**Background**

We make toys under contract for a large toy brand that sells through supermarkets and reopens the price every year. For next season it wants a battery-operated walking toy robot that throws soft discs, for children of five and up. The child switches it on and watches. There is no remote control.

**Goals**

- It walks ahead on a hard floor at 40 mm/s or more, swinging its arms.
- It holds ten soft discs and throws them one by one. Each lands at least 0.8 m ahead, and all ten are gone within 15 s of firing. A child reloads it without tools.
- It has lights on head, body and arms, and plays speech and music.
- We plan 100,000 a year. The cost leaving the factory is to be 9 US dollars or less, without cells and packaging, and must be able to fall in later years.

**Constraints**

- It is at most 340 mm tall and 240 mm wide, to suit the shelf, and at most 850 g with cells.
- It runs on 6 V from AA cells (IEC LR6, up to 14.5 by 50.5 mm) and draws at most 4 W in any phase of play.
- The cells can be reached only with a tool, and the fastener stays with the toy. A cell put in backwards must not be charged by the others.
- Toy standard ASTM F963, with a 67 N pull on any limb, along and across it, and four drops from 0.9 m. The top of the head must also stand a press of 111 N.
- A disc carries less than 0.08 J and does not fit a cylinder 31.7 mm across.
- A child may hold a leg, force an arm or jam a disc while the toy runs. Nothing may break.

**Design reasoning**

**What the discs settle first**

A disc must be wider than 31.7 mm, so I take a foam ring of 36 mm, 5 mm thick. Its 4.5 cm³ at about 90 kg/m³ weigh 0.4 g. Even at 13.2 m/s that is 0.035 J, under half the limit. Ten of them stack 50 mm high.

**Launcher in the head, walking gear in the body**

The stack could stand in the chest. But its tube is 41 mm deep, the gearbox about 49 and a cell 15. That is 105 mm front to back before walls, board and lamps, and the child would need a door in the chest. In the head the discs drop in under a hinged crown lid and leave by the mouth, 227 mm above the floor. The top of the lid is then at 305 mm.

One motor could do both jobs through a shifting gear and a shaft in the neck. But the launch roller needs about 11,000 rpm and the walking crank about 60. I use two motors of the common 130 size, so only wires pass the neck. They run in turn, which also keeps the power down.

**A shuffle instead of a balancing act**

A robot that lifts its feet must shift its weight sideways, which needs another joint in each ankle. I keep both boots on the floor. Each stands on two rubber-shod rollers with a 12-tooth ratchet and a pawl that drops by gravity. The boot moving back grips, and the other rolls ahead.

Each leg is 108 mm from hip to ankle and swings ±6.9°. The body gains 52 mm per crank turn. A ratchet may give up to 3.8 mm before it catches, and 0.25 mm of play on the eccentric costs 1.1 mm more, twice a turn. Play in the other bearings may take 3 mm a turn besides, so the worst case is 39 mm.

A parallel link, 15 mm behind each leg bar, keeps the boot level. Its pivots and the bar's have 0.15 mm of play each. That lets the body pitch by (0.15 + 0.15)/15, or ±1.1°, which I accept for loose moulded fits.

**Turning the crank, and letting it slip**

At the 850 g limit the toy weighs 8.3 N. If each boot carries half and scrapes at a friction of 0.6, it resists with 2.5 N, 107 mm below the hip. The crank works 25 mm from the hip with a throw of 3 mm. That takes 2.5 × 107/25 × 3 = 32 N mm a leg, or 0.064 N m for both.

The motor gives 1 mN m at 9,000 rpm. Four spur stages of module 0.5 (10:32, 10:32, 10:36, 10:40) make 147:1. With two thirds of the torque passed, the crank gets 0.098 N m at 61 rpm.

The last wheel is loose on its shaft and drives through sprung, ramped dogs meant to slip near 0.15 N m, to spare the teeth when a leg is held; what they stand is still to be worked out. At dead centre the clutch cannot help. A 67 N pull on the boot then puts 67 × 107/25 = 287 N on the eccentric, about 3.1 mm outside its bearing. In the 3 mm shaft that is 890 N mm/2.65 mm³ = 336 MPa. Drawn C45 yields above 500 MPa and takes it. The plastic bearing, 2.7 mm long, sees at least 287/(2.7 × 3) = 35 MPa, which is close to what ABS stands. Before release it must be lengthened to 4.7 mm, for 20 MPa.

A sideways pull at the sole makes 67 × 139 = 9.3 N m. The leg bar has a 33 mm hub on the hip shaft, so its ends carry 281 N each. The gearbox's stub supports the inner end, and a seat in the torso holds the shaft just beyond the outer one. That seat is only 1.8 mm wide and sees 281/(1.8 × 3) = 52 MPa, more than ABS stands, so it may dent. Before release it must grow to 4 mm, which the shaft is long enough to fill: 281/(4 × 3) = 23 MPa. Plastic that thick may leave a sink mark on the shell. The model still has the 1.8 mm seat.

**Arms driven by the legs**

A third motor for the arms would cost money and power. Instead, a pin 29.5 mm above each hip moves a slotted lever on the shoulder shaft and swings the arm ±16°, against the leg on its side. The lever's slit collar sits on 13 teeth and clicks round when the arm is forced. At the fingertips, 110 mm from the shoulder, a 67 N side pull makes 7.4 N m. The arm therefore runs up into the shoulder as a tongue with two ribs, 12 mm deep over all.

**One disc at a time into a running roller**

A gate 6 mm high lets one 5 mm disc pass, never two. A pusher with an 18 mm stroke moves it between a rubber-tyred roller and an idler, 34.1 mm apart, which squeeze it by 1.9 mm. The tyre is moulded with a 10.8 mm bore and stretched over a 12 mm hub, so that it still grips at speed. Fitted, it is 16.8 mm across and runs at 9.7 m/s at 11,000 rpm. A disc that rolls along the idler leaves at half that, about 4.8 m/s. The idler turns freely, so the disc may spin more and leave more slowly, down to 9.7/2.8 = 3.5 m/s.

The same motor drives the pusher through 197:1, so a disc can never meet a standing roller. The crank turns at 56 rpm with 0.13 N m. A jam makes three spring arms click round in their wheel near 0.15 N m at the crank, which is 17 N at the pusher in mid-stroke and more near its ends.

**Cells, door and wires**

Four cells lie side by side in the back. A ledge at each end stands 0.7 mm proud of the contact plates. A cell's pip, at least 1 mm high, reaches the plate, and the flat end of a reversed cell does not. The door has two hooks and one M3 screw with a waisted shank, which stays in the door.

The arm lamps are wired through hollow shoulder shafts. Plugs that differ in series or number of poles help to keep each load on its own socket; only the two arm lamps share both. The belly lamps have a loop of slack, so they can be plugged with the torso still open.

**Materials and moulds at 100,000 a year**

At this volume nearly every piece is injection moulded, so shells part at one seam, walls are 1.6 to 1.8 mm and faces have about 1° of draft. Polycarbonate shells would take the drops more easily, but they cost more. The shells are ABS, and polycarbonate is kept for what must be clear or glow. Gears, leg bars and levers are acetal, which runs on steel pins. Treads and tyre are TPE. The knurled pins are cold-headed, shafts cut from drawn wire, contacts stamped and discs die-cut.

The cost also settles how pieces are shared. One 32-tooth gear serves four places. Boots, soles, leg bars, links and shoulder cups fit either side, so each needs one mould.

**Closing it up**

The gearbox is filled and closed first, then takes cranks, shafts and finished legs. The arms are set beside it in a nest, and the back, with contacts, speaker, switch and board, is set on from behind and screwed from the front. Then the head is laid in. The nest must hold arms and head until the front closes the torso with six screws. Cells go in last. Torso and head open again with a screwdriver; the arms do not, because cemented covers hide their shoulder screws.

**Against the brief**

- Walking, 40 mm/s: worked out at about 40 to 51 mm/s at a full 6 V. Weaker cells may miss it, so the gearing must be made faster; grip to be tested.
- Ten discs in 15 s: met, 10.7 s at 56 rpm.
- Landing at 0.8 m: 4.8 m/s × 0.215 s of fall gives 1.0 m at best, before drag and the turning idler take their share. At 3.5 m/s it is 0.75 m, a miss, so before release the idler must be fixed against turning; to be tested.
- Reloading without tools: met, by the snap lid.
- Lights and sound: met, with lamps in eyes, belly and arms and a 27 mm speaker.
- Height and width: met, 305 of 340 mm and 213 of 240 mm.
- Mass, 850 g: planned at 645 g. A sum over the pieces comes nearer 735 g, still inside; to be weighed.
- Power, 4 W: met at rated load with one motor at a time. Launch motor 2.1 W, speaker 0.5 W and seven lamps at 20 mA 0.8 W make 3.4 W. Both motors together would break the limit. A starting motor or a slipping clutch draws more and may pass 4 W, so the controller must limit the motor's current; to be tested.
- Cell access and reversed cells: met.
- Disc energy and size: met, 0.035 J at most against 0.08 J, and 36 mm against 31.7 mm.
- Pull, press and drops: to be tested. At this age the standard's own press is 133 N, so the lid must be tried at that as well as at 111 N. The weak spots are the crank bearing, the hip shaft's seats in the torso, the shoulder tongue and the leg link. The tongue, the leg bar and the lid still need a stress sum. With 67 N on the tip of the toe the link carries 67 × 69/15 = 308 N. Freely it would buckle in its plane of swing near π² × 2,800 × 111/108² = 263 N, and sideways between free ends near 145 N. It must get a stouter section before release, not lean on the calf around it.
- Held legs, forced arms, jams: three kinds of slipping coupling; their slip torques are to be tested. A disc held against the roller can stall its motor; whether that motor's own fuse trips in time must be tried too.
- Cost: not costed; the 9 dollars and the later fall must be worked out before release. ABS shells, shared moulds, arms driven by the legs and a timed cycle without sensors serve it.

design.py (build123d, millimetres) builds the pieces and their assembly, and ends with product, the parts list, where each made piece names the folder of its shop programs. Its other words: bodies: what moves as one, the first standing still; joins: how the copies of a body hold; joints: a tree, each at 0 in the pose drawn; after: joints that move first; holds_by: the pair that keeps a setting, or hand, or load; lifts_off: kept on by its weight, or free to be pulled out; stops: copies that meet at the end of a range; loops: pins that close a linkage; couples: gears, screws, belts and cables; followers: pushed along until they touch; rolls: how it runs on the floor; cables: drawn only; order: each copy with the way it comes from, and how far; show: about six seconds of the product at work; set: formed after fitting; comes_out: pulls right out; along: threaded on before the wire is fixed; limbs: a latch, tab or flap that bends as part of its piece; yearly: how many are made in a year; spec: the ratings, loads, sizes and flows of such a product; drives: what moves each axis; tools: tool points with their payload. Part 1 of 4:

FILE: design.py
"""Walking disc-shooter toy robot. It faces -y; +x is its left side."""
import math
from bisect import bisect
from functools import cache
from itertools import accumulate

from build123d import *


def polar(radius, angle, about=(0, 0)):
    return about[0] + radius * math.cos(math.radians(angle)), about[1] + radius * math.sin(math.radians(angle))


def both(half):
    """A symmetric outline from its half on the positive side."""
    return [*half, *((-p[0], *p[1:]) for p in half[::-1] if p[0])]


def oblong(u0, u1, v0, v1, r=0):
    return [(u0, v0, r), (u1, v0, r), (u1, v1, r), (u0, v1, r)]


# ---- Mouldings and fasteners
WALL, LEG_WALL = 1.8, 1.6  # shells
RIB, DRAFT = 1.2, 0.8
LEAN = math.tan(math.radians(DRAFT))
SCREW, PILOT, CLEAR, BOSS, WELL = 2.6, 2.0, 2.9, 5.2, 5.6  # tapping screw, its two holes, its boss, room for its head
SEAT = 1.8  # plastic under a screw head
PEG = 2.6  # pegs of the trim
FAR = 150  # beyond any piece

# ---- Gears and shafts
MODULE, PINION, SHIFT, BACKLASH = 0.5, 10, 0.25, 0.14
GEAR_FACE, GEAR_LENGTH, LAST_LENGTH, GEAR_STEP = 2.0, 5.0, 6.0, 2.4  # a wheel, a wheel with its pinion, the last such of a train, and from one wheel to the next
PIN, SHAFT, PLAY, END_PLAY = 2.0, 3.0, 0.2, 0.1  # gear pins, main shafts, running play, and play at each end of a gear
EYE_PLAY = 0.15  # of the four pivots that keep a boot level
TIGHT, MOTOR_TIGHT, PIN_TIGHT = 0.08, 0.05, 0.02  # interference under the knurls: hubs, pinions, and pins in ABS
CEMENT, STRETCH = 0.06, 0.95  # play of a cemented peg; bore of a tread over the size of its hub
LAUNCH_STRETCH = 0.9  # the same for the launch tyre, which must still grip at the motor's free speed
CAN_D, CAN_FLATS, CAN_LENGTH, MOTOR_SHAFT = 20.0, 15.0, 25.0, 12.0  # 130-size motor
NOSE_D, NOSE_L, NOSE_PLAY, CLAMP_REACH = 6.0, 1.6, 0.1, 15.0  # its bearing boss, the play of that in its seat, and from its axis to the screw of its clamp
MOTOR_TABS = ((5.5, 5.5), (5.5, -5.5))
SHORT_PIN, LONG_PIN, ROLLER_PIN, ANKLE_PIN = (PIN, 8.7), (PIN, 12.7), (PIN, 19.5), (SHAFT, 9.5)  # shanks of the knurled pins

# ---- Head. Rows: height, half width, depth from the seam, fullness, half width of the flat
HEAD_SEAM = 8.0
FACE = ((206, 28, 38, 2.3, 0), (209, 31.5, 49, 2.3, 4), (215, 35, 61.5, 2.1, 13), (222, 38, 65, 2, 17), (230, 41, 65, 2, 17), (237, 42, 58.5, 2.7, 7), (250, 42.5, 57.5, 3, 5), (265, 42, 56.5, 3, 3), (277, 40, 54, 3, 1), (284, 36, 49, 2.8, 0), (289, 30, 41, 2.5, 0))
NAPE = tuple((z, half, depth, 2.4) for (z, half, *_), depth in zip(FACE, (24, 27, 30, 32, 34, 35, 36, 35, 31, 27, 22)))  # depths
HELMET = ((228, 43, 52, 2.8), (240, 45, 56, 2.9), (255, 46, 59, 3), (270, 44.5, 59.5, 3.1), (283, 40.5, 58.5, 3.2), (287, 38, 54, 2.8), (293, 32, 46, 2.4), (299, 23, 34, 2.2), (302.5, 12, 19, 2), (303.5, 6, 9, 2))
HELMET_BACK = tuple((z, half, depth, 2.3) for (z, half, *_), depth in zip(HELMET, (36, 39, 41, 39, 34.5, 32, 26.5, 19, 10, 5)))  # depths
MUZZLE_Y, MOUTH_W, MOUTH_H, MOUTH_Z = -54.0, 42.0, 6.5, 226.9
RIDGE = [(20, 238), (-3, 239.5, 8), (-11, 248, 10), (-16.5, 275, 9), (-36, 283), (-70, 287), (-70, 320), (20, 320)]  # edge of the helmet, from the side
RIM = [(20, 233), (1, 234, 10), (-11.5, 243.5, 14), (-20.5, 272, 8), (-36, 276), (-70, 284), (-70, 300), (20, 300)]  # edge of the brow rim
NAPE_LINE = [(0, 238), (70, 242), (70, 320), (0, 320)]
BROW_TAB = both([(5, 274.5), (7.5, 281)])
FOREHEAD = both([(7, 263.5), (9.5, 267.8), (27, 266.5), (27, 269.5), (10, 271)])
EYE = [(36.3, 249, 14), (33, 263.5, 10), (10, 263, 7), (6.3, 248, 14), (13.5, 234.8, 2), (30, 235.8, 10)]
EYE_AT, EYE_FLOOR, EYE_SCREWS = (21.3, 249.7), -33.0, ((0, 243.2), (0, 256.2))
REFLECTOR_D, PUPIL_D, EYE_BOARD = 19.0, 10.0, (52.0, 21.0, 1.0)
LENS_FLANGE = (1.6, WALL + 0.1, WALL + 1.3)  # its width behind the face, and its two sides under the skin
EAR_AT, EAR_D, EAR_X = (HEAD_SEAM, 254.0), 29.0, 45.8
EAR_FLAT = EAR_D / 2 + 1.2  # from the cap's axis to a flat on its flange, which leaves room for the gate's vestige
LID_HALF, LID_FRONT_Z, LID_HINGE, LID_TAIL = 23.0, 287.4, (34.0, 284.5), 8.0  # hinge and tail
LID_PEG, LID_STOP, LID_NOTCH = 4.0, 3.65, 292.5  # its pegs; the edge that stops it, under the hinge; the top of the notch for its tail
NECK = both([(23, -20, 13), (24, HEAD_SEAM), (23, 26, 12)])
NECK_Z = (196.0, 202.1, 206.0)  # its lower end, its flange and the underside of the head
HEAD_SCREWS = [((side * x, z), y, floor) for x, z, y, floor in ((14, 200.5, HEAD_SEAM, -14), (30, 279, -12, -29.5)) for side in (1, -1)]  # place, joint face, floor of the hole

# ---- Launcher
DISC_D, DISC_HOLE, DISC_T, DISCS = 36.0, 12.0, 5.0, 10
DECK_Z, GATE, PLATE = 224.0, 6.0, 1.5
ROOF_Z = DECK_Z + GATE
MAGAZINE_AT, MAGAZINE_D, MAGAZINE_TOP = (0, 4.0), 37.5, 283.0
HOPPER_Y, CATCH_Y, CATCH_Z, CATCH_W, CATCH_BITE = (-30.5, 27.5), -21.0, MAGAZINE_TOP + 0.9, 7.0, 1.0  # the tray under the lid; face, height, width and depth of the lid's catch
ROLLER_D, ROLLER_HUB, TYRE_W, IDLER_D, NIP, NIP_Y = 16.0, 12.0, 4.4, 12.0, 34.5, -16.0
ROLLER_AT, IDLER_AT = ((NIP + ROLLER_D) / 2, NIP_Y), (-(NIP + IDLER_D) / 2, NIP_Y)
FEED_WHEELS, FEED_FACE, FEED_THROW, FEED_PIN = (32, 32, 40, 48), 3.5, 9.0, 3.6
FEED = [*accumulate(zip(FEED_WHEELS, (98, 100, 127.5)), lambda at, stage: polar(MODULE * (PINION + stage[0]) / 2, stage[1], at), initial=ROLLER_AT)]
FEED_AT = (0, FEED[-1][1] - math.sqrt((MODULE * (PINION + FEED_WHEELS[-1]) / 2) ** 2 - FEED[-1][0] ** 2))
FEED_TOP, TRAY_Z = 221.9, 211.1  # upper face of the first wheel; underside of the gear tray
SLIP_WEB, SLIP_RING, SLIP_NOTCHES = 0.9, (7.55, 8.1), 12  # the third wheel is a cup: its floor, and the crest and root radius of its notches
SLIP_ARM, SLIP_SPAN, SLIP_NOSE = (6.0, 7.2), 75.0, 8.0  # the three spring arms in it: radii, angle, and the radius of their noses
SLIP_GATE, GATE_GROOVE = 5.0, (3.0, 0.3)  # radius of the cup's gate; width and depth of the tray's groove in which its vestige runs free
GATE_POCKET, THRUST_D = (4.6, 0.5), 6.6  # diameter and depth of the deck's pockets for the vestiges of clutch and idler; the thrust ring round each
YOKE_Z, FINGER_W, FINGER_Y = (220.1, 222.3), 8.0, (23.4, 33.6)
DECK_SCREWS, TRAY_SCREWS, CLAMP_SCREW = ((-24, 12), (25, 17), (-23.6, -27)), ((-19, 4), (8, -13)), (ROLLER_AT[0], NIP_Y + CLAMP_REACH)
DECK_DOWELS, DOWEL = ((28.8, 4.5), (-28, -5)), 2.4  # they set the motor in the magazine true to the gear pins in the deck
DECK_GRIPS = ((23.0, -32.0, -36.0), (12.5, 29.5, 33.0))  # ribs that hold the deck: x, free end, floor of the slot

# ---- Axes
LEG_X, ANKLE_Z, LEG_LENGTH = 40.5, 32.0, 108.0
CRANK_DROP, CRANK_THROW, LINK_Y = 25.0, 3.0, 15.0  # hip to crank shaft, its radius, hip to parallel link
SHOULDER_Z, ARM_PIN, CLICKS = 181.0, 29.5, 13
ARM_MID = 2 * 360 / CLICKS  # the upper arm from the vertical at mid swing
LEG_SWING = {side: side * math.degrees(math.atan2(CRANK_THROW, CRANK_DROP)) for side in (1, -1)}
HIP_Z = ANKLE_Z + LEG_LENGTH * math.cos(math.radians(LEG_SWING[1]))
CRANK_Z = HIP_Z - CRANK_DROP
ARM_PINS = {side: polar(ARM_PIN, 90 + swing, (0, HIP_Z)) for side, swing in LEG_SWING.items()}
ARM_SWING = {side: math.degrees(math.atan2(y, SHOULDER_Z - z)) for side, (y, z) in ARM_PINS.items()}

# ---- Torso; its seam lies on y = 0. Rows: height, half width, depth, fullness
CHEST = ((87, 10, 30, 2.2), (90, 22, 43, 2.2), (98, 37, 51, 2), (110, 51, 54, 1.9), (125, 56, 57, 2), (145, 57, 67, 2.2), (160, 58, 73, 2.4), (175, 58.5, 70, 2.6), (187, 58.5, 61, 2.6), (197, 56.5, 46.5, 2.6), (202, 53, 37, 2.6), (204.5, 46, 29, 2.6))
BACK = tuple((z, half, depth, n) for (z, half, *_), depth, n in zip(CHEST, (14, 24, 32, 37, 39, 39.5, 39.5, 39.5, 39, 37, 34.5, 31), (2.4, 2.4, 2.5, 2.6, 2.8, 3, 3, 3, 3, 3, 3, 3)))
FLANK = both([(36.5, -76), (55.3, 0), (49, 60)])  # the flat sides, seen from above at the shoulders
SHOULDER_PAD, PAD_PLAN = [(33, 195), (33, 207.8, 2.6), (52.5, 207.8, 7), (52.5, 195)], [(20, -8), (53.3, -8), (48.5, 26, 7), (20, 26)]  # behind each stripe, from the front and from above
FLANK_PAD = [(-4, 187), (-49, 171, 5), (-50, 160, 4), (-4, 156)]
SHOULDER_X, SHOULDER_SHAFT, SHOULDER_RIB = 60.3, 10.8, (50.3, 52.0)  # shaft and rib
SHOULDER_FLANGE, CLICK_DEPTH = (15.0, 54.3, 57.9), 0.4  # diameter and faces of the flange that keeps the arm in
LEG_GAP = (24.5, -31.0, 25.0, 123.0)  # inner edge, front, back and top of the openings for the legs
DOME_AT, DOME_R, DOME_FLANGE, DOME_SCREWS = (-55.0, 147.0), 25.0, (-50.0, -48.5), ((30, 147), (-30, 147))
DOME_LUGS, MASK_T = both([(3, -3.5), (DOME_SCREWS[0][0] + 3.4, -3.5, 3.3), (DOME_SCREWS[0][0] + 3.4, 3.5, 3.3), (3, 3.5)]), 1.2
BEZEL_AT, BEZEL_R, ARCH_Z, ARCH_R = (-49.0, 149.5), 33.0, 143.0, 28.3  # the ball that carries the brow, and the arch over it
EYELID = [(-27, 137), (0, 159, 38), (27, 137)]
BROW = both([(0, 164), (6.5, 164), (8, 157), (15, 154.5), (17.5, 158), (24, 151.5), (24.5, 144), (40, 144), (40, 180), (0, 180)])
WING, BROW_PEGS = [(25, 145), (44, 155), (44, 158.5), (36, 157), (25, 152.5)], ((12.5, 162), (-12.5, 162))
STRIPE = (((45.5, -1.8), (33, -1.8)), ((45.3, -15), (32, -16)), ((43.5, -30), (29, -31)), ((39, -43), (24.5, -45)), ((32.5, -55), (19.5, -57)), ((27, -63), (15.5, -65)), ((23.5, -67), (13, -68.5)), ((22, -68.7), (12, -70.2)))  # outer and inner edge, from above
STRIPE_PEGS, STRIPE_LEAN = ((29.5, -50), (22, -62)), 35.0
OVAL_AT, OVAL_SLOPE = (-56.0, 191.2), 36.0
OVAL = ((-14, 2.5, 1.3, 2), (-11.5, 5, 2.6, 2), (-4, 7.2, 3.8, 2), (5, 7.8, 4, 2), (11, 6.3, 3, 2), (13.5, 3, 1.5, 2))
TORSO_SCREWS = [((side * x, z), y, floor) for x, z, y, floor in ((34, 194, -15, -36), (48.5, 150, 0, -22), (13, 96, -17, -38)) for side in (1, -1)]  # place, joint face, floor of the hole

# ---- Back and electrics
PACK, PACK_Y = both([(35, 100.6, 5), (35, 201, 9)]), 42.0
CELL_D, CELL_LENGTH, CELL_PITCH = 14.3, 50.3, 14.7  # IEC LR6 (AA)
CONTACT_T, CELL_SPRING = 0.4, (5.5, 0.5, 5.0)  # strip; spring's diameter, wire and fitted length
TAB_W, TAB_NECK, TAB_LEG, TAB_HOLE = 3.6, 1.62, 3.0, 1.2  # a contact's tab: width, length through the floor and behind it, and its wire hole
BAY_Z, BAY_FLOOR = (106.0, 106.0 + CELL_LENGTH + CELL_SPRING[2] + 2 * CONTACT_T), 26.8
LEDGE_H, LEDGE_T = 3.8, CONTACT_T + 0.7  # at each end of the bay: an LR6's pip, 1 high at least, reaches past it to the contact; a reversed cell stops short
CELL_X, CELL_Y = [(k - 1.5) * CELL_PITCH for k in range(4)], BAY_FLOOR + 7.5
CONTACTS = [(CELL_X[0], 0), (0, 0), (CELL_X[3], 0), (-CELL_PITCH, 1), (CELL_PITCH, 1)]  # x, and lower or upper wall
FENCE_X, FENCE_Y, FENCE_Z = (CELL_PITCH / 2, LEG_GAP[0]), BAY_FLOOR - 4, (BAY_Z[0] - 5, BAY_Z[0] + 3)  # the rib round each end contact's tab: its corner and free end, its top, its foot and corner
DOOR_SCREW, DOOR_TABS, DOOR_T = (0, 166.5), (-CELL_PITCH, CELL_PITCH), 1.6
HOOK_W, HOOK_T, HOOK_BITE, HOOK_Z = 6.2, 1.8, 1.4, BAY_Z[0] - 1.9  # the door's hooks: width, thickness, overlap, and their underside
CAPTIVE, CAPTIVE_HOLE = (3.0, 10.0, 2.2, 4.0), 2.5  # captive screw M3: diameter, length, waist and length of thread; its hole in the door
INSERT, INSERT_Y = (4.0, 4.0), PACK_Y - 4.4  # brass insert M3: diameter and length; it lies so deep that the loose thread has room before it
SPEAKER_AT, SPEAKER_D = (0, 184.6), 27.0
SWITCH_AT, SWITCH_BODY, SWITCH_PITCH, SWITCH_KNOB, SWITCH_THROW = (23.0, 189.0), (12.7, 6.7, 6.4), 4.7, 3.9, 2.2  # SS12D10
SWITCH_EARS, SWITCH_CLAMP, SWITCH_BACK = ((6.2, -4.5), (-6.2, 4.5)), 2.0, PACK_Y - WALL - SWITCH_BODY[2]  # the screws of its clamp, from its middle; the thickness of that; its rear face
BOARD, BOARD_Z, BOARD_Y, BOARD_SCREWS = (54.0, 30.0, 1.6), 179.0, 18.0, ((23.5, 176), (-23.5, 176))
LIGHT_BOARD, LIGHT_PADS, EYE_PADS = (66.0, 14.0, 1.6), (0, -3.6), (-11.0, -5.0)  # with the places of their leads
PAD_PITCH = 3.6  # solder holes
# Sockets: place on the board, series, pitch and poles. Only the two arm lamps share a plug.
SOCKETS = {"speaker": (-20, 10.5, "PicoBlade", 1.25, 2), "eyes": (-11, 10.5, "ZH", 1.5, 3), "launch motor": (2, 10.5, "PH", 2.0, 3), "supply": (20, 10.5, "XH", 2.5, 2),
           "right arm": (-20, -10.5, "ZH", 1.5, 2), "belly": (-7.5, -10.5, "PH", 2.0, 4), "walk motor": (7, -10.5, "PH", 2.0, 2), "left arm": (20, -10.5, "ZH", 1.5, 2)}

# ---- Walking gear
WALK_WHEELS = (32, 32, 36, 40)
WALK = [*accumulate(zip(WALK_WHEELS[::-1], (160, 110, 95, 90)), lambda at, stage: polar(MODULE * (PINION + stage[0]) / 2, stage[1], at), initial=(0, CRANK_Z))][::-1]  # motor first
CASE = [(-27, CRANK_Z - 13.5, 5), (14, CRANK_Z - 13.5, 8), (14, HIP_Z - 7), (LINK_Y + 4.6, HIP_Z - 4.6, 3), (LINK_Y + 4.6, HIP_Z + 4.6, 3), (14, HIP_Z + 7),
        (14, CRANK_Z + 47, 6), (-29.5, CRANK_Z + 47, 5), (-29.5, CRANK_Z + 10)]
CASE_X, CASE_WALL, MOTOR_X, FIRST_X = 13.0, 1.6, -6.0, -3.0
CASE_SCREWS = ((-20, CRANK_Z - 6.2), (3, CRANK_Z + 14.5), (5, CRANK_Z + 39))
MOUNTS, MOUNT_Y = ((21, CRANK_Z + 12.5), (-21, CRANK_Z + 12.5), (21, CRANK_Z + 37)), 14.0
CLUTCH_X, CLUTCH_SPRING = (1.2, 4.8, 7.7), (4.6, 0.6, 9.0)  # sleeve, wheel and teeth; diameter, wire and fitted length of the spring, which the shaft guides
BAR_T, BAR_WEB, COLLAR_L, ARM_PIN_D = 4.0, 2.4, 3.3, 4.5
CRANK_D, CRANK_L, CRANK_PLAY = 12.0, 6.5, 0.25  # the eccentrics, and their play in the leg bars
LINK_SECTION = (6.2, 6.0, 1.6)  # an I: depth, width and thickness of the flanges
HIP_HUB, HIP_STUB = (12.0, CASE_X + 0.4, 46.5), (6.0, 19.0)  # the leg bar's hub: diameter and both ends; the gearbox's stub in it: diameter and end
TUBE_SEAT = 3.0  # length of a shaft's seat in each tube of the gearbox
HIP_RIB, HIP_END, MOUNT_T = (HIP_HUB[2] + 0.4, HIP_HUB[2] + 2.2), 51.0, 3.6  # the torso's seat for the hip shaft, the end of that shaft, the gearbox's lugs
BAR_X = LEG_X - BAR_T / 2
CRANK_X, LEVER_X = BAR_X - 0.5, LEG_X + BAR_T / 2 + 0.5

# ---- Arm, drawn as the left one with the shoulder axis on x and the upper arm along -z
ARM_X, UPPER_ARM, ELBOW_BEND, WRIST = 84.0, 55.0, 64.0, -49.0  # its seam, shoulder to elbow, the fixed bend, and the wrist from the elbow
CUP_X, GUARD_X, GUARD_FLOOR, SHOULDER_R = SHOULDER_X + 0.4, 77.5, ARM_X, 21.3
GUARD = ((SHOULDER_R, GUARD_X), (21.1, 88), (20.6, 98), (19.2, 108))  # radius along x
GUARD_RIM = (97.0, 0.5)  # its slanted rim: x on the axis, and rise with z
TRIM_TURN = 44.0  # the black trim lies this far round from the top of the guard
SHOULDER_SCREWS, LAMP_AT, ARM_RIBS = ((7.5, -4.5), (-7.5, -4.5)), (0, -10.0), (-3.4, 3.4)
TONGUE_RIB, TONGUE_X, TONGUE_TOP = 2.2, ARM_X - 12.15, 14.5  # the two ribs of the arm's tongue: thickness, their back, and their end above the shoulder axis
UPPER = ((0, -15), (1.5, -15), (11, -15.4), (11.8, -21), (14.6, -22, 1), (14.6, -35, 1), (11.6, -36), (11, -56), (7, -63), (1.5, -64), (0, -64))  # radius along z
FOREARM = ((0, 11), (1.5, 11), (9, 9.5, 5), (14, -1, 14), (17.2, -14, 30), (18, -27), (17.5, -27.7), (18.1, -28.5), (18, -33), (17.4, -33.7), (17.9, -34.5), (16.8, -42, 12), (13.5, WRIST + 0.5, 2), (1.5, WRIST), (0, WRIST))
FOREARM_ROOM = ((0, 9.2), (1.5, 9.2), (7.8, 7.9, 4), (12.3, -1.4, 12), (15.4, -14.3, 28), (16, -31, 40), (15.1, -41.5, 10), (12.4, WRIST + 2.2, 1.5), (1.5, WRIST + WALL), (0, WRIST + WALL))
FOREARM_Y = 1.5  # its axis passes under the elbow
ELBOW_D, ELBOW_HALF, ARM_SCREW, WRIST_PEG = 16.0, 15.6, (-1.5, -21.0), (FOREARM_Y, WRIST + 16.5)
STUMP, STUMP_WALL, WRIST_POST = (8.0, 10.0, 21.0), 2.2, 16.6  # the hand's channel inside the forearm: its back, half width and length; its wall; the roots of the posts that hold it
GRIP, HAND_R, KNUCKLES = (-14.5, WRIST + 0.1), 25.0, (-22, -45, -68)  # the fingers curl about this (x, z)
HAND_HALF, FINGERS, PALM_RIM = 11.0, 4, ((-1.5, -30), (-1.5, -57), (-4.5, -64.5), (-13.8, -70), (-13.8, -90))
COVER_X, COVER_STEP = 92.0, -14.6  # the rim of the clear cover, and where it steps into the guard
COVER_PEGS = ((6.5, -28.5), (-6.5, -28.5))

# ---- Leg, drawn as the left one about its hip. Rows: z, half depth along y, half width, fullness, flat, centre y
SHIN = ((-122, 27, 23.7, 3.4, 0, -8.5), (-104, 25, 22.3, 3.4, 0, -7.5), (-92, 20, 18.8, 3.2, 0, -4), (-80, 16, 15, 3, 0, -2), (-62, 14.6, 13, 2.8, 0, -1.2), (-45, 15, 13.3, 2.8, 0, -1.2), (-32, 17, 14, 2.8, 0, -3), (-17, 15.5, 12, 2.8, 0, -2))
CALF = (5.3, LINK_Y + 5.3, (-52, -82))  # the ribbed ridge behind the shin: half width, back, and first and last rib
GAITER = [(-45, -98.8), (-30.5, -101.4, 8), (-22, -110.4), (-9.5, -119, 7), (7, -115), (11, -88), (25, -82), (25, 0), (-45, 0)]  # its lower edge, from the side
KNEE_AT, KNEE_D, KNEE_T, KNEE_X = (1.0, -82.0), 15.5, 2.8, 18.4
HUB_D, HUB_T, HUB_X = 22.0, 3.4, 23.8
LEG_SCREWS = {1: (-13.5, -34.5), -1: (-14.5, -97.5)}  # entered from outside and from inside
BAR_PEGS, STRUT_PEGS = (-48.0, -72.0), (-46.0, -76.0)

# ---- Boot, about the point under its ankle. Rows: y, half width, height, fullness
SOLE_Z, RIM_Z = 1.0, 3.0
BOOT = ((-67.5, 9, 8, 2.4), (-65, 16, 16, 2.5), (-58, 22, 23.5, 2.7), (-47, 24.3, 26.5, 2.9), (-34, 23.4, 29.8, 2.8), (-20, 21.6, 30.8, 2.6), (0, 21.6, 32, 2.6), (20, 22.6, 31, 2.9), (33, 22.6, 27, 3.2), (39, 20, 23, 3.2), (41, 14, 17, 3))
SOLE = both([(23, -69.3, 19), (27, -42, 20), (24.3, -30), (24, -6), (25.6, 0), (25.6, 42.8, 11)])
BOOT_SCREWS = ((0, -57), (15.5, LINK_Y / 2), (-15.5, LINK_Y / 2))
WHEEL_D, WHEEL_HUB, TREAD_W, WHEEL_Y, CHEEK_X = 14.0, 10.0, 10.0, (-40.0, 23.0), 7.7
RATCHET, PAWL_AT = (12, 4.2, 5.3), (9.5, 6.0)  # teeth, root and tip radius; pivot from the roller's axis
PAWL_TAIL, PAWL_STOP = (4.8, 1.0), (2.9, 4.1, -2.0)  # from the pivot: length and half height of the tail; both faces and the top of the rib that stops it
PAWL_LIFT = round(math.degrees(math.atan2(-PAWL_STOP[2], PAWL_STOP[1]) - math.asin(PAWL_TAIL[1] / math.hypot(*PAWL_STOP[1:]))), 1)
ANKLE_CHEEK, WINDOW = (BAR_T / 2 + 0.25, 2.3), 7.7  # inner face and thickness of the sole's cheeks at the ankle; half length of a roller's window


# ================================================================ Modelling tools
def spot(axis, u, v, s):
    """The point at s along the axis. Across x, (u, v) is (y, z); across y, (x, z); across z, (x, y)."""
    return Vector(*{"x": (s, u, v), "y": (u, s, v), "z": (u, v, s)}[axis])


def bearing(a, b):
    return math.degrees(math.atan2(b[1] - a[1], b[0] - a[0]))


def flipped(outline, side):
    return [(side * p[0], *p[1:]) for p in outline]


def contour(outline, to_space, grow=0.0):
    """A closed wire through corners (u, v) or (u, v, radius), moved outward by grow."""
    corners = [Vector(p[0], p[1]) for p in outline]
    sense = math.copysign(1, sum(a.cross(b).Z for a, b in zip(corners, corners[1:] + corners[:1])))
    runs = []
    for k, p in enumerate(corners):
        a, b = (p - corners[k - 1]).normalized(), (corners[(k + 1) % len(corners)] - p).normalized()
        turn = math.atan2(a.cross(b).Z, a.dot(b))
        p = p + Vector(a.Y + b.Y, -a.X - b.X) * (sense * grow / (1 + a.dot(b)))
        if len(outline[k]) > 2 and outline[k][2]:
            r = max(outline[k][2] + grow * sense * math.copysign(1, turn), 0.15)
            leg = r * math.tan(abs(turn) / 2)
            runs.append([p - a * leg, p + (b - a).normalized() * (r / math.cos(turn / 2) - r), p + b * leg])
        else:
            runs.append([p])
    for k, (run, after) in enumerate(zip(runs, runs[1:] + runs[:1])):
        assert (after[0] - run[-1]).dot(corners[(k + 1) % len(corners)] - corners[k]) > -1e-6, f"no room for the corner at {outline[k]}"
    runs = [[to_space(p.X, p.Y) for p in run] for run in runs]
    edges = []
    for run, after in zip(runs, runs[1:] + runs[:1]):
        edges += [Edge.make_three_point_arc(*run)] if len(run) == 3 else []
        edges += [Edge.make_line(run[-1], after[0])] if (run[-1] - after[0]).length > 1e-5 else []
    return Wire(edges)


def prism(axis, outline, a, b, draft=0.0, grow=0.0, true_at=None):
    """An outline drawn from a to b along the axis, narrowing by the draft."""
    lean = math.tan(math.radians(draft)) * math.copysign(1, b - a)
    ends = [contour(outline, lambda u, v: spot(axis, u, v, s), grow - lean * (s - (a if true_at is None else true_at))) for s in (a, b)]
    return Solid.make_loft(ends, ruled=True) if draft else Solid.extrude(Face(ends[0]), spot(axis, 0, 0, b - a))


def turned(axis, at, profile):
    """A profile of (radius, station) or (radius, station, corner radius), revolved about the axis through at."""
    face = Face(contour(profile, lambda r, s: spot(axis, *polar(r, 37, at), s)))
    return Solid.revolve(face, 360, Axis(spot(axis, *at, 0), spot(axis, 0, 0, 1)))


def rod(axis, at, d, a, b, draft=0.0):
    """A pin or hole of diameter d at a, narrowing toward b by the draft."""
    return turned(axis, at, [(0, a), (d / 2, a), (d / 2 - abs(b - a) * math.tan(math.radians(draft)), b), (0, b)])


def block(x=(-FAR, FAR), y=(-FAR, FAR), z=(-FAR, 3 * FAR)):
    return Solid.make_box(*(abs(b - a) for a, b in (x, y, z)), Plane((min(x), min(y), min(z))))


def bar(a, b, width):
    """The outline of a rib from a to b."""
    way = bearing(a, b)
    return [polar(width / 2, way + 90, a), polar(width / 2, way - 90, a), polar(width / 2, way - 90, b), polar(width / 2, way + 90, b)]


def cut(*tools):
    add(tools, mode=Mode.SUBTRACT)


def common(a, b):
    return Part(a.intersect(b).solids())


def right_hand(left):
    """A piece of the right side is the mirror of the left one."""
    return left.mirror(Plane.YZ)


def eased(rows, count):
    """Rows at even steps, on curves that pass through the given rows and never overshoot them."""
    steps = [math.hypot(b[0] - a[0], max(abs(b[1] - a[1]), abs(b[2] - a[2]))) for a, b in zip(rows, rows[1:])]
    rates = [[(v - u) / h for u, v in zip(a, b)] for a, b, h in zip(rows, rows[1:], steps)]
    slopes = [rates[0], *([2 * p * q / (p + q) if p * q > 0 else 0 for p, q in zip(a, b)] for a, b in zip(rates, rates[1:])), rates[-1]]
    run, out = [0, *accumulate(steps)], []
    for i in range(count):
        s = i * run[-1] / (count - 1)
        k = min(bisect(run, s), len(steps)) - 1
        t, h = (s - run[k]) / steps[k], steps[k]
        out.append([(1 + 2 * t) * (1 - t) ** 2 * a + t * (1 - t) ** 2 * h * p + t * t * (3 - 2 * t) * b + t * t * (t - 1) * h * q for a, b, p, q in zip(rows[k], rows[k + 1], slopes[k], slopes[k + 1])])
    return out


def arch(half, high, n, flat, lean):
    """Seventeen points evenly along a half section: n = 2 is an ellipse, more is fuller; flat is the half width of a level crown."""
    turns = [k * math.pi / 200 for k in range(101)]
    fine = [((flat + (half - flat) * abs(math.cos(t)) ** (2 / n)) * (1 - lean * math.sin(t) ** (2 / n) * high / half), high * math.sin(t) ** (2 / n)) for t in turns]
    fine.append((0, high + 0.04 * flat + 1e-6))
    run = [0, *accumulate(math.dist(a, b) for a, b in zip(fine, fine[1:]))]
    side = []
    for k in range(8):
        i = bisect(run, s := run[-1] * k / 8) - 1
        side.append(tuple(a + (b - a) * (s - run[i]) / (run[i + 1] - run[i]) for a, b in zip(fine[i], fine[i + 1])))
    return [*side, fine[-1], *((-u, h) for u, h in side[::-1])]


@cache
def skin(rows, axis, pull, parting=0.0, grow=0.0, past=0.0, count=20):
    """One side of a sculpted body, lofted along the axis and drafted toward the pull ("+x", "-y", ...).
    Rows are (station, half width, height over the parting, fullness, flat, centre); the last two may be left off.
    grow moves the surface outward; past lets the body reach beyond the parting."""
    lean = math.tan(math.radians(2))
    along, up = spot(axis, 0, 0, 1), spot(pull[1], 0, 0, 1 if pull[0] == "+" else -1)
    across, base = Vector(1, 1, 1) - along - spot(pull[1], 0, 0, 1), spot(pull[1], 0, 0, parting)
    rows = eased([(*r, 0, 0)[:6] for r in rows], count)
    middle, reach = (rows[0][0] + rows[-1][0]) / 2, (rows[-1][0] - rows[0][0]) / 2
    station = lambda s, h: s - lean * h * (s - middle) / reach
    grid = [[Vector(station(s, h), centre + u, h) for u, h in arch(half, high, n, flat, lean)] for s, half, high, n, flat, centre in rows]
    wires = []
    for i, row in enumerate(grid):
        before, after = grid[max(i - 1, 0)], grid[min(i + 1, count - 1)]
        ways = [row[min(j + 1, 16)] - row[max(j - 1, 0)] for j in range(17)]
        points = [p + w.cross(b - a).normalized() * grow for p, w, a, b in zip(row, ways, before, after)]
        for j, k in ((0, 1), (16, 15)):
            points[j] = Vector(points[j].X, points[j].Y, 0)
        stubs = [points[j] - Vector(0, (points[k].Y - points[j].Y) / points[k].Z * 0.5, 1) * max(points[k].Z, past + 0.6) for j, k in ((0, 1), (16, 15))]
        points = [stubs[0], *points, stubs[1]]
        if i in (0, count - 1):
            points = [Vector(station(rows[i][0], p.Z) + (grow if i else -grow), p.Y, p.Z) for p in points]
        points = [base + along * p.X + across * p.Y + up * p.Z for p in points]
        wires.append(Wire([Edge.make_spline(points, parameters=list(range(19))), Edge.make_line(points[-1], points[0])]))
    span = (parting - past, parting + FAR) if pull[0] == "+" else (parting - FAR, parting + past)
    return common(Solid.make_loft(wires), block(**{"z": (-2 * FAR, 3 * FAR), pull[1]: span}))


def post(axis, at, tip, root):
    """A screw boss, from its tip to its root."""
    return rod(axis, at, BOSS, tip, root, -DRAFT)


def pilot(axis, at, tip, floor):
    """The cored hole of a boss, with its lead-in."""
    way = math.copysign(1, floor - tip)
    return turned(axis, at, [(0, tip - way), (PILOT / 2 + 0.3, tip - way), (PILOT / 2 + 0.3, tip), (PILOT / 2, tip + 0.3 * way), (PILOT / 2 - 0.0105 * abs(floor - tip), floor), (0, floor)])


def tunnel(axis, at, face, out):
    """The tube in which a screw head is sunk. It meets a boss at face, and its socket centres that boss."""
    return rod(axis, at, WELL + 2 * RIB, face - math.copysign(1, out - face), out, -DRAFT)


def well(axis, at, face, out):
    """The bore of a tunnel: socket, clearance hole and room for the head."""
    way, socket = math.copysign(1, out - face), BOSS / 2 + 0.12
    return turned(axis, at, [(0, face - 1.2 * way), (socket + 0.2, face - 1.2 * way), (socket, face), (CLEAR / 2, face), (CLEAR / 2, face + SEAT * way), (WELL / 2, face + SEAT * way), (WELL / 2 + 0.015 * abs(out - face), out), (0, out)])


def facing(axis, at, s, way, turn=0.0):
    """The place of a round piece whose own +z points along the axis (way 1) or against it (way -1), turned about that axis."""
    return Location(Plane(spot(axis, *at, s), x_dir=spot(axis, *polar(1, turn), 0), z_dir=spot(axis, 0, 0, way)))


def teeth(count, shift=0.0):
    """The face of an involute spur gear, with one tooth on +x."""
    pitch, angle = MODULE * count / 2, math.radians(20)
    base, root, tip = pitch * math.cos(angle), pitch - MODULE * (1.25 - shift), pitch + MODULE * (0.95 + shift)
    involute = lambda a: math.tan(a) - a
    half = lambda r: math.degrees((MODULE * (math.pi / 2 + 2 * shift * math.tan(angle)) - BACKLASH / 2) / (2 * pitch) + involute(angle) - involute(math.acos(min(base / r, 1))))
    start = max(base, root)
    flank, edges = (start, (start + tip) / 2, tip), []
    for k in range(count):
        a, step = 360 * k / count, 360 / count
        rise, fall = [polar(r, a - half(r)) for r in flank], [polar(r, a + half(r)) for r in flank[::-1]]
        gap = [fall[-1], *([polar(root, a + half(start)), polar(root, a + step - half(start))] if root < base else []), polar(start, a + step - half(start))]
        edges += [Edge.make_three_point_arc(*rise), Edge.make_line(rise[-1], fall[0]), Edge.make_three_point_arc(*fall), *(Edge.make_line(p, q) for p, q in zip(gap, gap[1:]))]
    return Face(Wire(edges))


def phases(centres, wheels):
    """The angle of each wheel of a train, so that its teeth lie in the gaps of the pinion before it. The first pinion stands at 0."""
    angles = [0.0]
    for a, b, count in zip(centres, centres[1:], wheels):
        line = bearing(a, b)
        angles.append(line + 180 + 180 / count + (line - angles[-1]) * PINION / count)
    return angles


# ================================================================ Head
def head_side(way, past=0.0):
    return block(y=(HEAD_SEAM - way * past, HEAD_SEAM + way * FAR))


@cache
def head_form(way, grow=0.0, past=0.0):
    """The front (way -1) or back (way 1) of the head with helmet, ear bosses and neck."""
    pull = "-y" if way < 0 else "+y"
    with BuildPart() as form:
        add(skin(FACE if way < 0 else NAPE, "z", pull, HEAD_SEAM, grow, past, 26))
        if way < 0:
            cut(block(y=(-FAR, MUZZLE_Y - grow)))
        add(common(skin(HELMET if way < 0 else HELMET_BACK, "z", pull, HEAD_SEAM, grow, past), prism("x", RIDGE if way < 0 else NAPE_LINE, -60, 60, grow=grow)))
        if grow:
            ear = [(0, 30), (21.5 + grow, 30), (21.2 + grow, EAR_X + grow), (0, EAR_X + grow + 1.2)]
        else:
            ear = [(0, 30), (21.8, 30), (21.3, EAR_X + 0.3, 1), (18.6, EAR_X + 1), (18, EAR_X + 3.2, 0.8), (0, EAR_X + 5.5)]
        rounds = [turned("x", EAR_AT, [(r, side * x, *rest) for r, x, *rest in ear]) for side in (1, -1)]
        neck = prism("z", NECK, NECK_Z[0] + grow, NECK_Z[2] + 5, grow=grow)
        add([common(s, head_side(way, past)) for s in (*rounds, neck)])
    return form.part


def ear_groove(side):
    r = EAR_D / 2 + 0.15
    return turned("x", EAR_AT, [(q, side * x) for q, x in ((0, 41), (r - 0.3, 41), (r, EAR_X - 0.25), (r + 1.6, EAR_X - 0.1), (r + 1.6, EAR_X + 1.4), (r, EAR_X + 1.55), (r + 0.3, 58), (0, 58))])


def lid_opening(way, grow=0.0):
    """The opening in the crown, drawn along the pull of each shell."""
    low = [(LID_HALF, LID_FRONT_Z, 1)] if way < 0 else [(LID_TAIL + 0.9, LID_HINGE[1] - LID_STOP), (LID_TAIL + 0.9, LID_NOTCH), (LID_HALF, 295)]
    return prism("y", both([*low, (LID_HALF, 315)]), HEAD_SEAM - way * 2, HEAD_SEAM + way * 60, DRAFT, grow, HEAD_SEAM)


def eye_window(side, grow=0.0, back=EYE_FLOOR + 6):
    return prism("y", flipped(EYE, side), back, -60, -DRAFT, grow, -42)


def mouth():
    return prism("y", oblong(-MOUTH_W / 2, MOUTH_W / 2, MOUTH_Z - MOUTH_H / 2, MOUTH_Z + MOUTH_H / 2, 0.5), MUZZLE_Y + 5, MUZZLE_Y - 2, -1, true_at=MUZZLE_Y)


def neck_flange(way):
    """The flange that the torso's collar closes on."""
    ring = prism("z", NECK, NECK_Z[0] - 1, NECK_Z[1] + 1, grow=1.8).cut(prism("z", NECK, NECK_Z[0] - 2, NECK_Z[1] + 2, grow=-1))
    return common(ring, prism("y", oblong(-40, 40, NECK_Z[1] - 3, NECK_Z[1]), HEAD_SEAM, HEAD_SEAM + way * 32, 1.4))


def neck_end(way):
    """Trims the neck's lower edge, with draft."""
    return prism("x", [(HEAD_SEAM - way * 5, NECK_Z[0] + 0.2), (HEAD_SEAM + way * 40, NECK_Z[0] + 1), (HEAD_SEAM + way * 40, 180), (HEAD_SEAM - way * 5, 180)], -40, 40)


def deck_grips(way):
    x, end, floor = DECK_GRIPS[way > 0]
    slot = prism("y", oblong(-40, 40, DECK_Z - PLATE - 0.1, DECK_Z + 0.1), floor, end - way, -1)
    return [prism("y", oblong(side * x - 0.6, side * x + 0.6, DECK_Z - 5, DECK_Z + 4), end, end + way * 26, -DRAFT).cut(slot) for side in (1, -1)]


def make_face_shell():
    with BuildPart() as shell:
        add(head_form(-1))
        add(common(skin(FACE, "z", "-y", HEAD_SEAM, 1.3, 0, 26), prism("x", RIM, -60, 60).fuse(prism("y", BROW_TAB, -30, -60, 1, true_at=-46))))
        add(common(skin(FACE, "z", "-y", HEAD_SEAM, 0.6, 0, 26), prism("y", FOREHEAD, -35, -60, 1, true_at=-46)))
        add(common(skin(HELMET, "z", "-y", HEAD_SEAM, 0.6), prism("y", both([(LID_HALF + 4.5, LID_FRONT_Z + 1.6), (LID_HALF + 4.5, 315)]), HEAD_SEAM, -60, DRAFT)))
        posts = [post("y", at, y, -50) for at, y, _ in HEAD_SCREWS] + [post("y", at, EYE_FLOOR, -55) for at in EYE_SCREWS]
        cut(head_form(-1, -WALL, 1).cut(*posts, *deck_grips(-1)))
        add(neck_flange(-1))
        cut(ear_groove(1), ear_groove(-1), lid_opening(-1), mouth(), neck_end(-1), eye_window(1), eye_window(-1))
        cut(*(pilot("y", at, y, floor) for at, y, floor in HEAD_SCREWS), *(pilot("y", at, EYE_FLOOR, -46) for at in EYE_SCREWS))
    return shell.part


def lid_seat():
    """The slots in which the lid's pegs turn."""
    (y, z), r = LID_HINGE, LID_PEG / 2 + 0.15
    return prism("x", [(y - 6, z - r - 0.12), (y + r, z - r, r - 0.05), (y + r, z + r, r - 0.05), (y - 6, z + r + 0.12)], -LID_TAIL - 3.9, LID_TAIL + 3.9)


def make_rear_helmet():
    y, z = LID_HINGE
    with BuildPart() as shell:
        add(head_form(1))
        add(common(skin(HELMET_BACK, "z", "+y", HEAD_SEAM, 0.6), prism("y", both([(LID_HALF + 4.5, LID_FRONT_Z + 1.6), (LID_HALF + 4.5, 315)]), HEAD_SEAM, 60, DRAFT)))
        tubes = [tunnel("y", at, face, 55) for at, face, _ in HEAD_SCREWS]
        lugs = [prism("y", oblong(side * (LID_TAIL + 0.5), side * (LID_TAIL + 3.5), z - 4.6, LID_NOTCH + 2), y - LID_PEG / 2, 50, -DRAFT) for side in (1, -1)]
        cut(head_form(1, -WALL, 1).cut(*tubes, *lugs, *deck_grips(1)))
        add([neck_flange(1), *(common(t, head_side(-1)) for t in tubes)])
        cut(ear_groove(1), ear_groove(-1), lid_opening(1), lid_seat(), neck_end(1), *(well("y", at, face, 55) for at, face, _ in HEAD_SCREWS))
    return shell.part


@cache
def crown(grow):
    return skin(HELMET, "z", "-y", HEAD_SEAM, grow).fuse(skin(HELMET_BACK, "z", "+y", HEAD_SEAM, grow))


def make_crown_lid():
    (y, z), half = LID_HINGE, LID_PEG / 2 - 0.1
    fit = [common(lid_opening(way, -0.2), head_side(way)) for way in (-1, 1)]
    with BuildPart() as lid:
        add(common(crown(1.1), fit[0].fuse(fit[1]).cut(prism("z", oblong(-30, 30, y + half, 60), z, 305, -0.6), block(z=(0, LID_FRONT_Z + 1)))))
        # hollow before and behind a cross rib
        rib, tail = prism("z", oblong(-30, 30, HEAD_SEAM - 0.5, HEAD_SEAM + 0.5), 285, 305, -DRAFT), prism("z", oblong(-20, 20, y - LID_PEG / 2 - 0.05, 50), z, 300, -1)
        cut(skin(HELMET, "z", "-y", HEAD_SEAM, -0.7).cut(rib), skin(HELMET_BACK, "z", "+y", HEAD_SEAM, -0.7).cut(rib, tail))
        cut(skin(HELMET, "z", "-y", HEAD_SEAM, -2.2, 1.5))
        # ribs carry a hand that leans on the shut lid, or pushes the open one against its stop
        side_view = prism("x", [(-35, 290), (0, 294.5), (14, 294.5), (y - 4, z + 0.2), (y, z + 0.2), (y, 310), (-35, 310)], -20, 20)
        add([common(common(prism("z", oblong(x - 0.55, x + 0.55, start, y - 0.5), z, 305, -0.6), side_view), crown(0.3).fuse(block(y=(y - 6, y), z=(z, z + 5)))) for x, start in ((-7.4, -34), (0, -14), (7.4, -34))])
        # a springy tongue, whose window snaps over the hopper's nose
        add(common(prism("z", oblong(-CATCH_W / 2, CATCH_W / 2, CATCH_Y, CATCH_Y + 1.25), CATCH_Z - 2.8, 302, -0.5), crown(0.2).fuse(block(z=(270, 290)))))
        cut(block((1.3 - CATCH_W / 2, CATCH_W / 2 - 1.3), (CATCH_Y - 1, CATCH_Y + 2), (CATCH_Z - 1.1, CATCH_Z + 1.8)))
        # tail and hinge pegs
        add(common(tail, prism("z", oblong(-LID_TAIL - 0.38, LID_TAIL + 0.38, 0, y + half), z, LID_FRONT_Z + 1, 0.6)))
        cut(*(prism("z", flipped(oblong(LID_TAIL + 0.38, 30, y - LID_PEG / 2 - 0.2, 60), side), z, 305, -0.6) for side in (1, -1)))
        add(rod("x", LID_HINGE, LID_PEG, -LID_TAIL - 3.5, LID_TAIL + 3.5))
    return lid.part


def make_ear_cap():
    r = EAR_D / 2
    with BuildPart() as cap:
        with BuildSketch(Plane.XZ):
            with BuildLine():
                Polyline((r - 1.8, 3.8), (r - 1.6, 0), (r + 1.5, 0), (r + 1.5, 1.3), (r, 1.3), (r - 0.1, 5))
                ThreePointArc((r - 0.1, 5), (r / 2, 7.9), (1, 8.8))
                Polyline((1, 8.8), (0, 8.8), (0, 7.2), (1, 7.2))
                ThreePointArc((1, 7.2), (r / 2, 6.2), (r - 1.8, 3.8))
            make_face()
        revolve(axis=Axis.Z)
        cut(block(x=(EAR_FLAT, FAR)))
    return cap.part


def face_skin(grow):
    return skin(FACE, "z", "-y", HEAD_SEAM, grow, 0, 26)


@cache
def make_eye_lens(side):
    width, front, back = LENS_FLANGE
    with BuildPart() as lens:
        if side < 0:
            add(right_hand(make_eye_lens(1)))
        else:
            add(common(face_skin(0.3).cut(face_skin(-front - 0.3)), prism("y", EYE, EYE_FLOOR, -51.2, DRAFT, -0.3, -42)))
            # the flange that lies between face and socket, above, below and at the nose
            rim = prism("y", EYE, -51, EYE_FLOOR, DRAFT, width, -46).cut(prism("y", EYE, -52, EYE_FLOOR + 1, -DRAFT, -width, -46), prism("y", oblong(29.5, 50, 220, 280), -55, -30, -DRAFT))
            add(common(face_skin(-front).cut(face_skin(-back)), rim))
    return lens.part


def make_eye_socket():
    """Both eye wells on one plate; their rims clamp the flanges of the lenses."""
    with BuildPart() as socket:
        add(prism("y", both([(29.5, 235.5, 3), (32.8, 243), (32.8, 257), (29.5, 264, 3)]), EYE_FLOOR + 1.4, EYE_FLOOR))
        rims = [prism("y", flipped(EYE, side), EYE_FLOOR + 0.2, -55, DRAFT, 1.2).cut(prism("y", flipped(EYE, side), EYE_FLOOR, -56, -DRAFT, -0.7)) for side in (1, -1)]
        add(rims)
        add([rod("y", at, BOSS, EYE_FLOOR + 1, EYE_FLOOR + 2.6) for at in EYE_SCREWS])
        cut(block().cut(common(face_skin(-LENS_FLANGE[2] - 0.05), block(x=(-32.2, 32.2)))))
        cut(*(rod("y", at, CLEAR, EYE_FLOOR - 1, EYE_FLOOR + 4) for at in EYE_SCREWS), *(rod("y", (side * EYE_AT[0], EYE_AT[1]), PUPIL_D + 2.4 + CEMENT, EYE_FLOOR - 1, EYE_FLOOR + 4) for side in (1, -1)))
    return socket.part


def make_eye_reflector():
    r, p = REFLECTOR_D / 2, PUPIL_D / 2
    with BuildPart() as ring:
        with BuildSketch(Plane.XZ):
            Polygon((p, -1.4), (p + 1, -1.4), (p + 1.2, -1.2), (p + 1.2, 0), (r + 0.9, 0), (r + 0.9, 1), (r, 1.2), (r - 0.1, 3.4), (r - 0.5, 3.8), (r - 1.2, 3.8), (r - 1.6, 2), (p + 1.4, 1.6), (p + 1, 2.6), (p, 2.6), align=None)
        revolve(axis=Axis.Z)
    return ring.part


def make_pupil():
    r = (PUPIL_D - CEMENT) / 2
    with BuildPart() as pupil:
        with BuildSketch(Plane.XZ):
            with BuildLine():
                Polyline((r - 1.3, 2.6), (r - 1.2, 0), (r - 0.2, 0), (r, 0.2), (r, 3))
                ThreePointArc((r, 3), (3, 5.6), (0.5, 6.5))
                Polyline((0.5, 6.5), (0, 6.5), (0, 5.2), (0.5, 5.2))
                ThreePointArc((0.5, 5.2), (2.3, 4.5), (r - 1.3, 2.6))
            make_face()
        revolve(axis=Axis.Z)
    return pupil.part


# ================================================================ Launcher
def can(grow=0.0):
    """The outline of a 130 motor, flats toward ±x."""
    return Face(Wire.make_circle(CAN_D / 2 + grow)).intersect(Face.make_rect(CAN_FLATS + 2 * grow, 2 * CAN_D)).faces()[0]


def make_motor():
    with BuildPart() as motor:
        extrude(can(), -CAN_LENGTH, (0, 0, 1))
        add([rod("z", (0, 0), 10, -CAN_LENGTH, -CAN_LENGTH - 2), rod("z", (0, 0), NOSE_D, 0, NOSE_L)])
        with Locations(*((*at, -CAN_LENGTH) for at in MOTOR_TABS)):
            Box(1.4, 0.4, 2.5, align=(Align.CENTER, Align.CENTER, Align.MAX))
        cut(rod("z", (0, 0), PIN + 0.04, 2, -CAN_LENGTH))
    return motor.part


def make_pin(d, length):
    with BuildPart() as pin:
        Cylinder(d / 2, length, align=(Align.CENTER, Align.CENTER, Align.MIN))
        chamfer(pin.edges().filter_by(GeomType.CIRCLE), 0.2)
    return pin.part


def pin_outline(d, length):
    """The half section of a headed pin, whose shank points to -z."""
    r, head, high = d / 2, 0.8 * d, 0.4 * d
    return [(0, -length), (r - 0.2, -length), (r, 0.3 - length), (r, 0), (head, 0), (head, high - 0.2), (head - 0.2, high), (0, high)]


def make_knurled_pin(d, length):
    """The knurl under its head bites into the plastic."""
    with BuildPart() as pin:
        with BuildSketch(Plane.XZ):
            Polygon(*pin_outline(d, length), align=None)
        revolve(axis=Axis.Z)
    return pin.part


def make_motor_shaft():
    with BuildPart() as shaft:
        add(rod("z", (0, 0), PIN, 1 - CAN_LENGTH, MOTOR_SHAFT))
    return shaft.part

def make_gear(count, length):
    with BuildPart() as gear:
        extrude(teeth(count, -SHIFT), GEAR_FACE, (0, 0, 1))
        extrude(teeth(PINION, SHIFT), length, (0, 0, 1))
        Hole((PIN + 0.15) / 2)
    return gear.part


def make_slip_wheel():
    """The third wheel of the feed: a cup with notches for the noses of the clutch."""
    (crest, root), step = SLIP_RING, 360 / SLIP_NOTCHES
    notches = [polar(r, step * k + turn) for k in range(SLIP_NOTCHES) for r, turn in ((crest, -7.5), (root, -2.6), (root, 2.6), (crest, 7.5), (crest, step / 2))]
    with BuildPart() as wheel:
        extrude(teeth(FEED_WHEELS[2], -SHIFT), SLIP_WEB + GEAR_FACE, (0, 0, 1))
        cut(prism("z", notches, SLIP_WEB, SLIP_WEB + GEAR_FACE))
        Hole((PIN + 0.15) / 2)
    return wheel.part


def make_feed_clutch():
    """The last pinion, on three spring arms. If the pusher is blocked, their noses ride out of the wheel's notches."""
    inner, outer = SLIP_ARM
    root, tip = SLIP_SPAN, -7.5
    with BuildPart() as clutch:
        with BuildSketch():
            Circle(3.5)
            with BuildSketch(mode=Mode.PRIVATE) as arm:
                with BuildLine():
                    Polyline(polar(inner, root - 9), polar(3, root - 20), polar(3, root + 20), polar(outer, root + 7))
                    RadiusArc(polar(outer, root + 7), polar(outer, -tip + 1.5), outer)
                    Polyline(polar(outer, -tip + 1.5), polar(SLIP_NOSE, 2.2), polar(SLIP_NOSE, -2.2), polar(outer + 0.2, tip), polar(inner, tip))
                    RadiusArc(polar(inner, tip), polar(inner, root - 9), -inner)
                make_face()
            with PolarLocations(0, 3):
                add(arm.sketch)
        extrude(amount=GEAR_FACE - END_PLAY, dir=(0, 0, 1))
        extrude(teeth(PINION, SHIFT), LAST_LENGTH, (0, 0, 1))
        Hole((PIN + 0.15) / 2)
    return clutch.part


def make_disc():
    with BuildPart() as disc:
        with BuildSketch():
            Circle(DISC_D / 2)
            Circle(DISC_HOLE / 2, mode=Mode.SUBTRACT)
        extrude(amount=DISC_T)
    return disc.part


def channel(grow=0.0):
    """The way of the discs, seen from above."""
    r, y = MAGAZINE_D / 2, MAGAZINE_AT[1]
    return both([(r + 1.5 + grow, -60), (r + 1.5 + grow, -25), (r + grow, -8), (r + grow, y + r + grow, r + grow - 0.01)])


def make_deck():
    under, over_clutch = DECK_Z - PLATE, feed_level(2) + LAST_LENGTH + END_PLAY
    (fx, _, fy), (bx, _, by) = DECK_GRIPS
    plan = both([(fx - 0.9, -51.2), (fx - 0.9, fy + 0.15), (27, fy + 0.15), (31.5, -22), (33, 0), (30, 21), (17, by - 0.15), (bx - 0.8, by - 0.15), (bx - 0.8, 35.5)])
    with BuildPart() as deck:
        add(prism("z", plan, under, DECK_Z))
        lead_in = rod("z", MAGAZINE_AT, MAGAZINE_D + 1.3, ROOF_Z, ROOF_Z - 1.2, 30)
        walls = prism("z", channel(1.8), DECK_Z, ROOF_Z, 1).cut(prism("z", channel(), DECK_Z, ROOF_Z, -1), lead_in, block(y=(-FAR, -50.5)), block(y=(NIP_Y - 8.5, NIP_Y + 8.5)), block(x=(-FINGER_W / 2 - 0.25, FINGER_W / 2 + 0.25)))
        add([*walls.solids(), *(post("z", at, ROOF_Z, DECK_Z) for at in DECK_SCREWS), *(post("z", at, TRAY_Z + PLATE, under) for at in TRAY_SCREWS)])
        add([rod("z", FEED[1], 4.4, under, FEED_TOP + 0.2), rod("z", IDLER_AT, 4.6, under, under - 2)])
        add(common(rod("z", FEED[3], THRUST_D, under, over_clutch), block(x=(FEED[3][0] - 0.4, FAR))))  # holds the clutch down
        cut(*(rod("z", at, GATE_POCKET[0], z, z + way * GATE_POCKET[1]) for at, z, way in ((FEED[3], over_clutch, 1), (IDLER_AT, DECK_Z, -1))))
        add([rod("z", at, d, DECK_Z, z, DRAFT * (d > DOWEL)) for at in DECK_DOWELS for d, z in ((DOWEL + 1.6, ROOF_Z), (DOWEL, ROOF_Z + PLATE))])
        cut(*(turned("z", at, [(DOWEL / 2 - 0.3, ROOF_Z + PLATE), (DOWEL, ROOF_Z + PLATE), (DOWEL / 2, ROOF_Z + PLATE - 0.3)]) for at in DECK_DOWELS))
        cut(prism("z", oblong(-FINGER_W / 2 - 0.15, FINGER_W / 2 + 0.15, FEED_AT[1] - FEED_THROW - 4.2, FINGER_Y[1] + 0.2), under - 1, DECK_Z + 0.01), rod("z", ROLLER_AT, 7.5, under - 1, DECK_Z + 1))
        cut(*(pilot("z", at, ROOF_Z, under - 1) for at in DECK_SCREWS), *(pilot("z", at, TRAY_Z + PLATE, under) for at in TRAY_SCREWS))
        cut(*(rod("z", at, PIN + 0.05, under - 3, DECK_Z + 1) for at in FEED[1:]), rod("z", IDLER_AT, PIN - PIN_TIGHT, under - 3, DECK_Z + 1))
    return deck.part


def make_magazine():
    top, (hy, hz) = ROOF_Z + PLATE, LID_HINGE
    plan = both([(21.8, -50), (21.8, -31), (28, -30), (33, -22), (33, -6), (28.5, 20), (13, 29), (13, hy + 0.5)])
    with BuildPart() as magazine:
        add(prism("z", plan, ROOF_Z, top))
        add(rod("z", MAGAZINE_AT, MAGAZINE_D + 4, top, MAGAZINE_TOP, DRAFT))
        # two fins close the slots in which the lid's pegs turn
        add([prism("z", oblong(side * (LID_TAIL + 1.8) - 1.45, side * (LID_TAIL + 1.8) + 1.45, 20, hy - LID_PEG / 2 + 0.55), top, hz + 1.6, DRAFT) for side in (1, -1)])
        cut(block(y=(0, HOPPER_Y[1] + 0.5), z=(MAGAZINE_TOP, hz + 2)))
        # the motor's cradle holds its round ends and one flat
        add(common(rod("z", ROLLER_AT, CAN_D + 3, top, top + 8, 1), block(x=(ROLLER_AT[0] - 5, ROLLER_AT[0] + 5))))
        flat = ROLLER_AT[0] - CAN_FLATS / 2 - 0.05
        add(prism("z", oblong(flat - 1.5, flat, NIP_Y - 4.5, NIP_Y + 4.5), top, top + 8, DRAFT))
        add([post("z", CLAMP_SCREW, top + CAN_LENGTH, top), prism("z", bar(CLAMP_SCREW, (18, 0), RIB), top + 20, top, -DRAFT)])
        cut(rod("z", MAGAZINE_AT, MAGAZINE_D + 0.7, ROOF_Z, hz + 2, 0.7), rod("z", ROLLER_AT, CAN_D + 0.1, top, top + 9, -DRAFT).cut(block(x=(0, flat + 0.5))), rod("z", ROLLER_AT, NOSE_D + NOSE_PLAY, ROOF_Z, top))
        cut(*(rod("z", at, DOWEL + 0.1, ROOF_Z, top) for at in DECK_DOWELS))
        cut(pilot("z", CLAMP_SCREW, top + CAN_LENGTH, top + 3), rod("z", IDLER_AT, PIN + 0.1, ROOF_Z, top), *(rod("z", at, CLEAR, ROOF_Z, top) for at in DECK_SCREWS))
    return magazine.part


def make_hopper():
    """A tray that closes the head under the lid, so that discs can only fall into the magazine. Its nose holds the lid shut."""
    (front, back), top, half, z = HOPPER_Y, MAGAZINE_TOP + PLATE, LID_HALF + 1.7, CATCH_Z
    cheek = [(front, top), (front, 285.3), (-20, 290, 40), (3, 295, 50), (17, 293.5, 15), (back, 287.5), (back, top)]
    edge, tip = CATCH_Y - 0.4, CATCH_Y + CATCH_BITE
    with BuildPart() as hopper:
        add(prism("z", both([(15, front - 2.5), (half, front), (half, back)]), MAGAZINE_TOP, top))
        add([common(prism("z", flipped(oblong(half - 1.4, half, front, back), side), top, 298, DRAFT), prism("x", cheek, -30, 30)) for side in (1, -1)])
        add(common(rod("z", MAGAZINE_AT, MAGAZINE_D + 5.3, MAGAZINE_TOP, MAGAZINE_TOP - 2.5).cut(rod("z", MAGAZINE_AT, MAGAZINE_D + 2.8, MAGAZINE_TOP, MAGAZINE_TOP - 3)), block(y=(-FAR, 17))))
        cut(rod("z", MAGAZINE_AT, MAGAZINE_D + 1.2, top, MAGAZINE_TOP, 30), prism("z", oblong(-CATCH_W / 2 - 0.6, CATCH_W / 2 + 0.6, edge, CATCH_Y + 3.2), MAGAZINE_TOP - 0.01, top))
        add(prism("x", [(edge - 1.5, MAGAZINE_TOP), (CATCH_Y, MAGAZINE_TOP), (tip, z), (tip, z + 0.2), (edge, z + 2), (edge - 1.5, z + 2)], 1.7 - CATCH_W / 2, CATCH_W / 2 - 1.7))
    return hopper.part


def make_motor_clamp():
    with BuildPart() as clamp:
        with BuildSketch():
            Polygon((-4.4, 0), (4.4, 0), (3.2, CLAMP_REACH), (-3.2, CLAMP_REACH), align=None)
            Circle(6.8)
            Circle(5.1, mode=Mode.SUBTRACT)
            with Locations((0, CLAMP_REACH)):
                Circle(3.3)
                Circle(CLEAR / 2, mode=Mode.SUBTRACT)
        extrude(amount=SEAT)
    return clamp.part
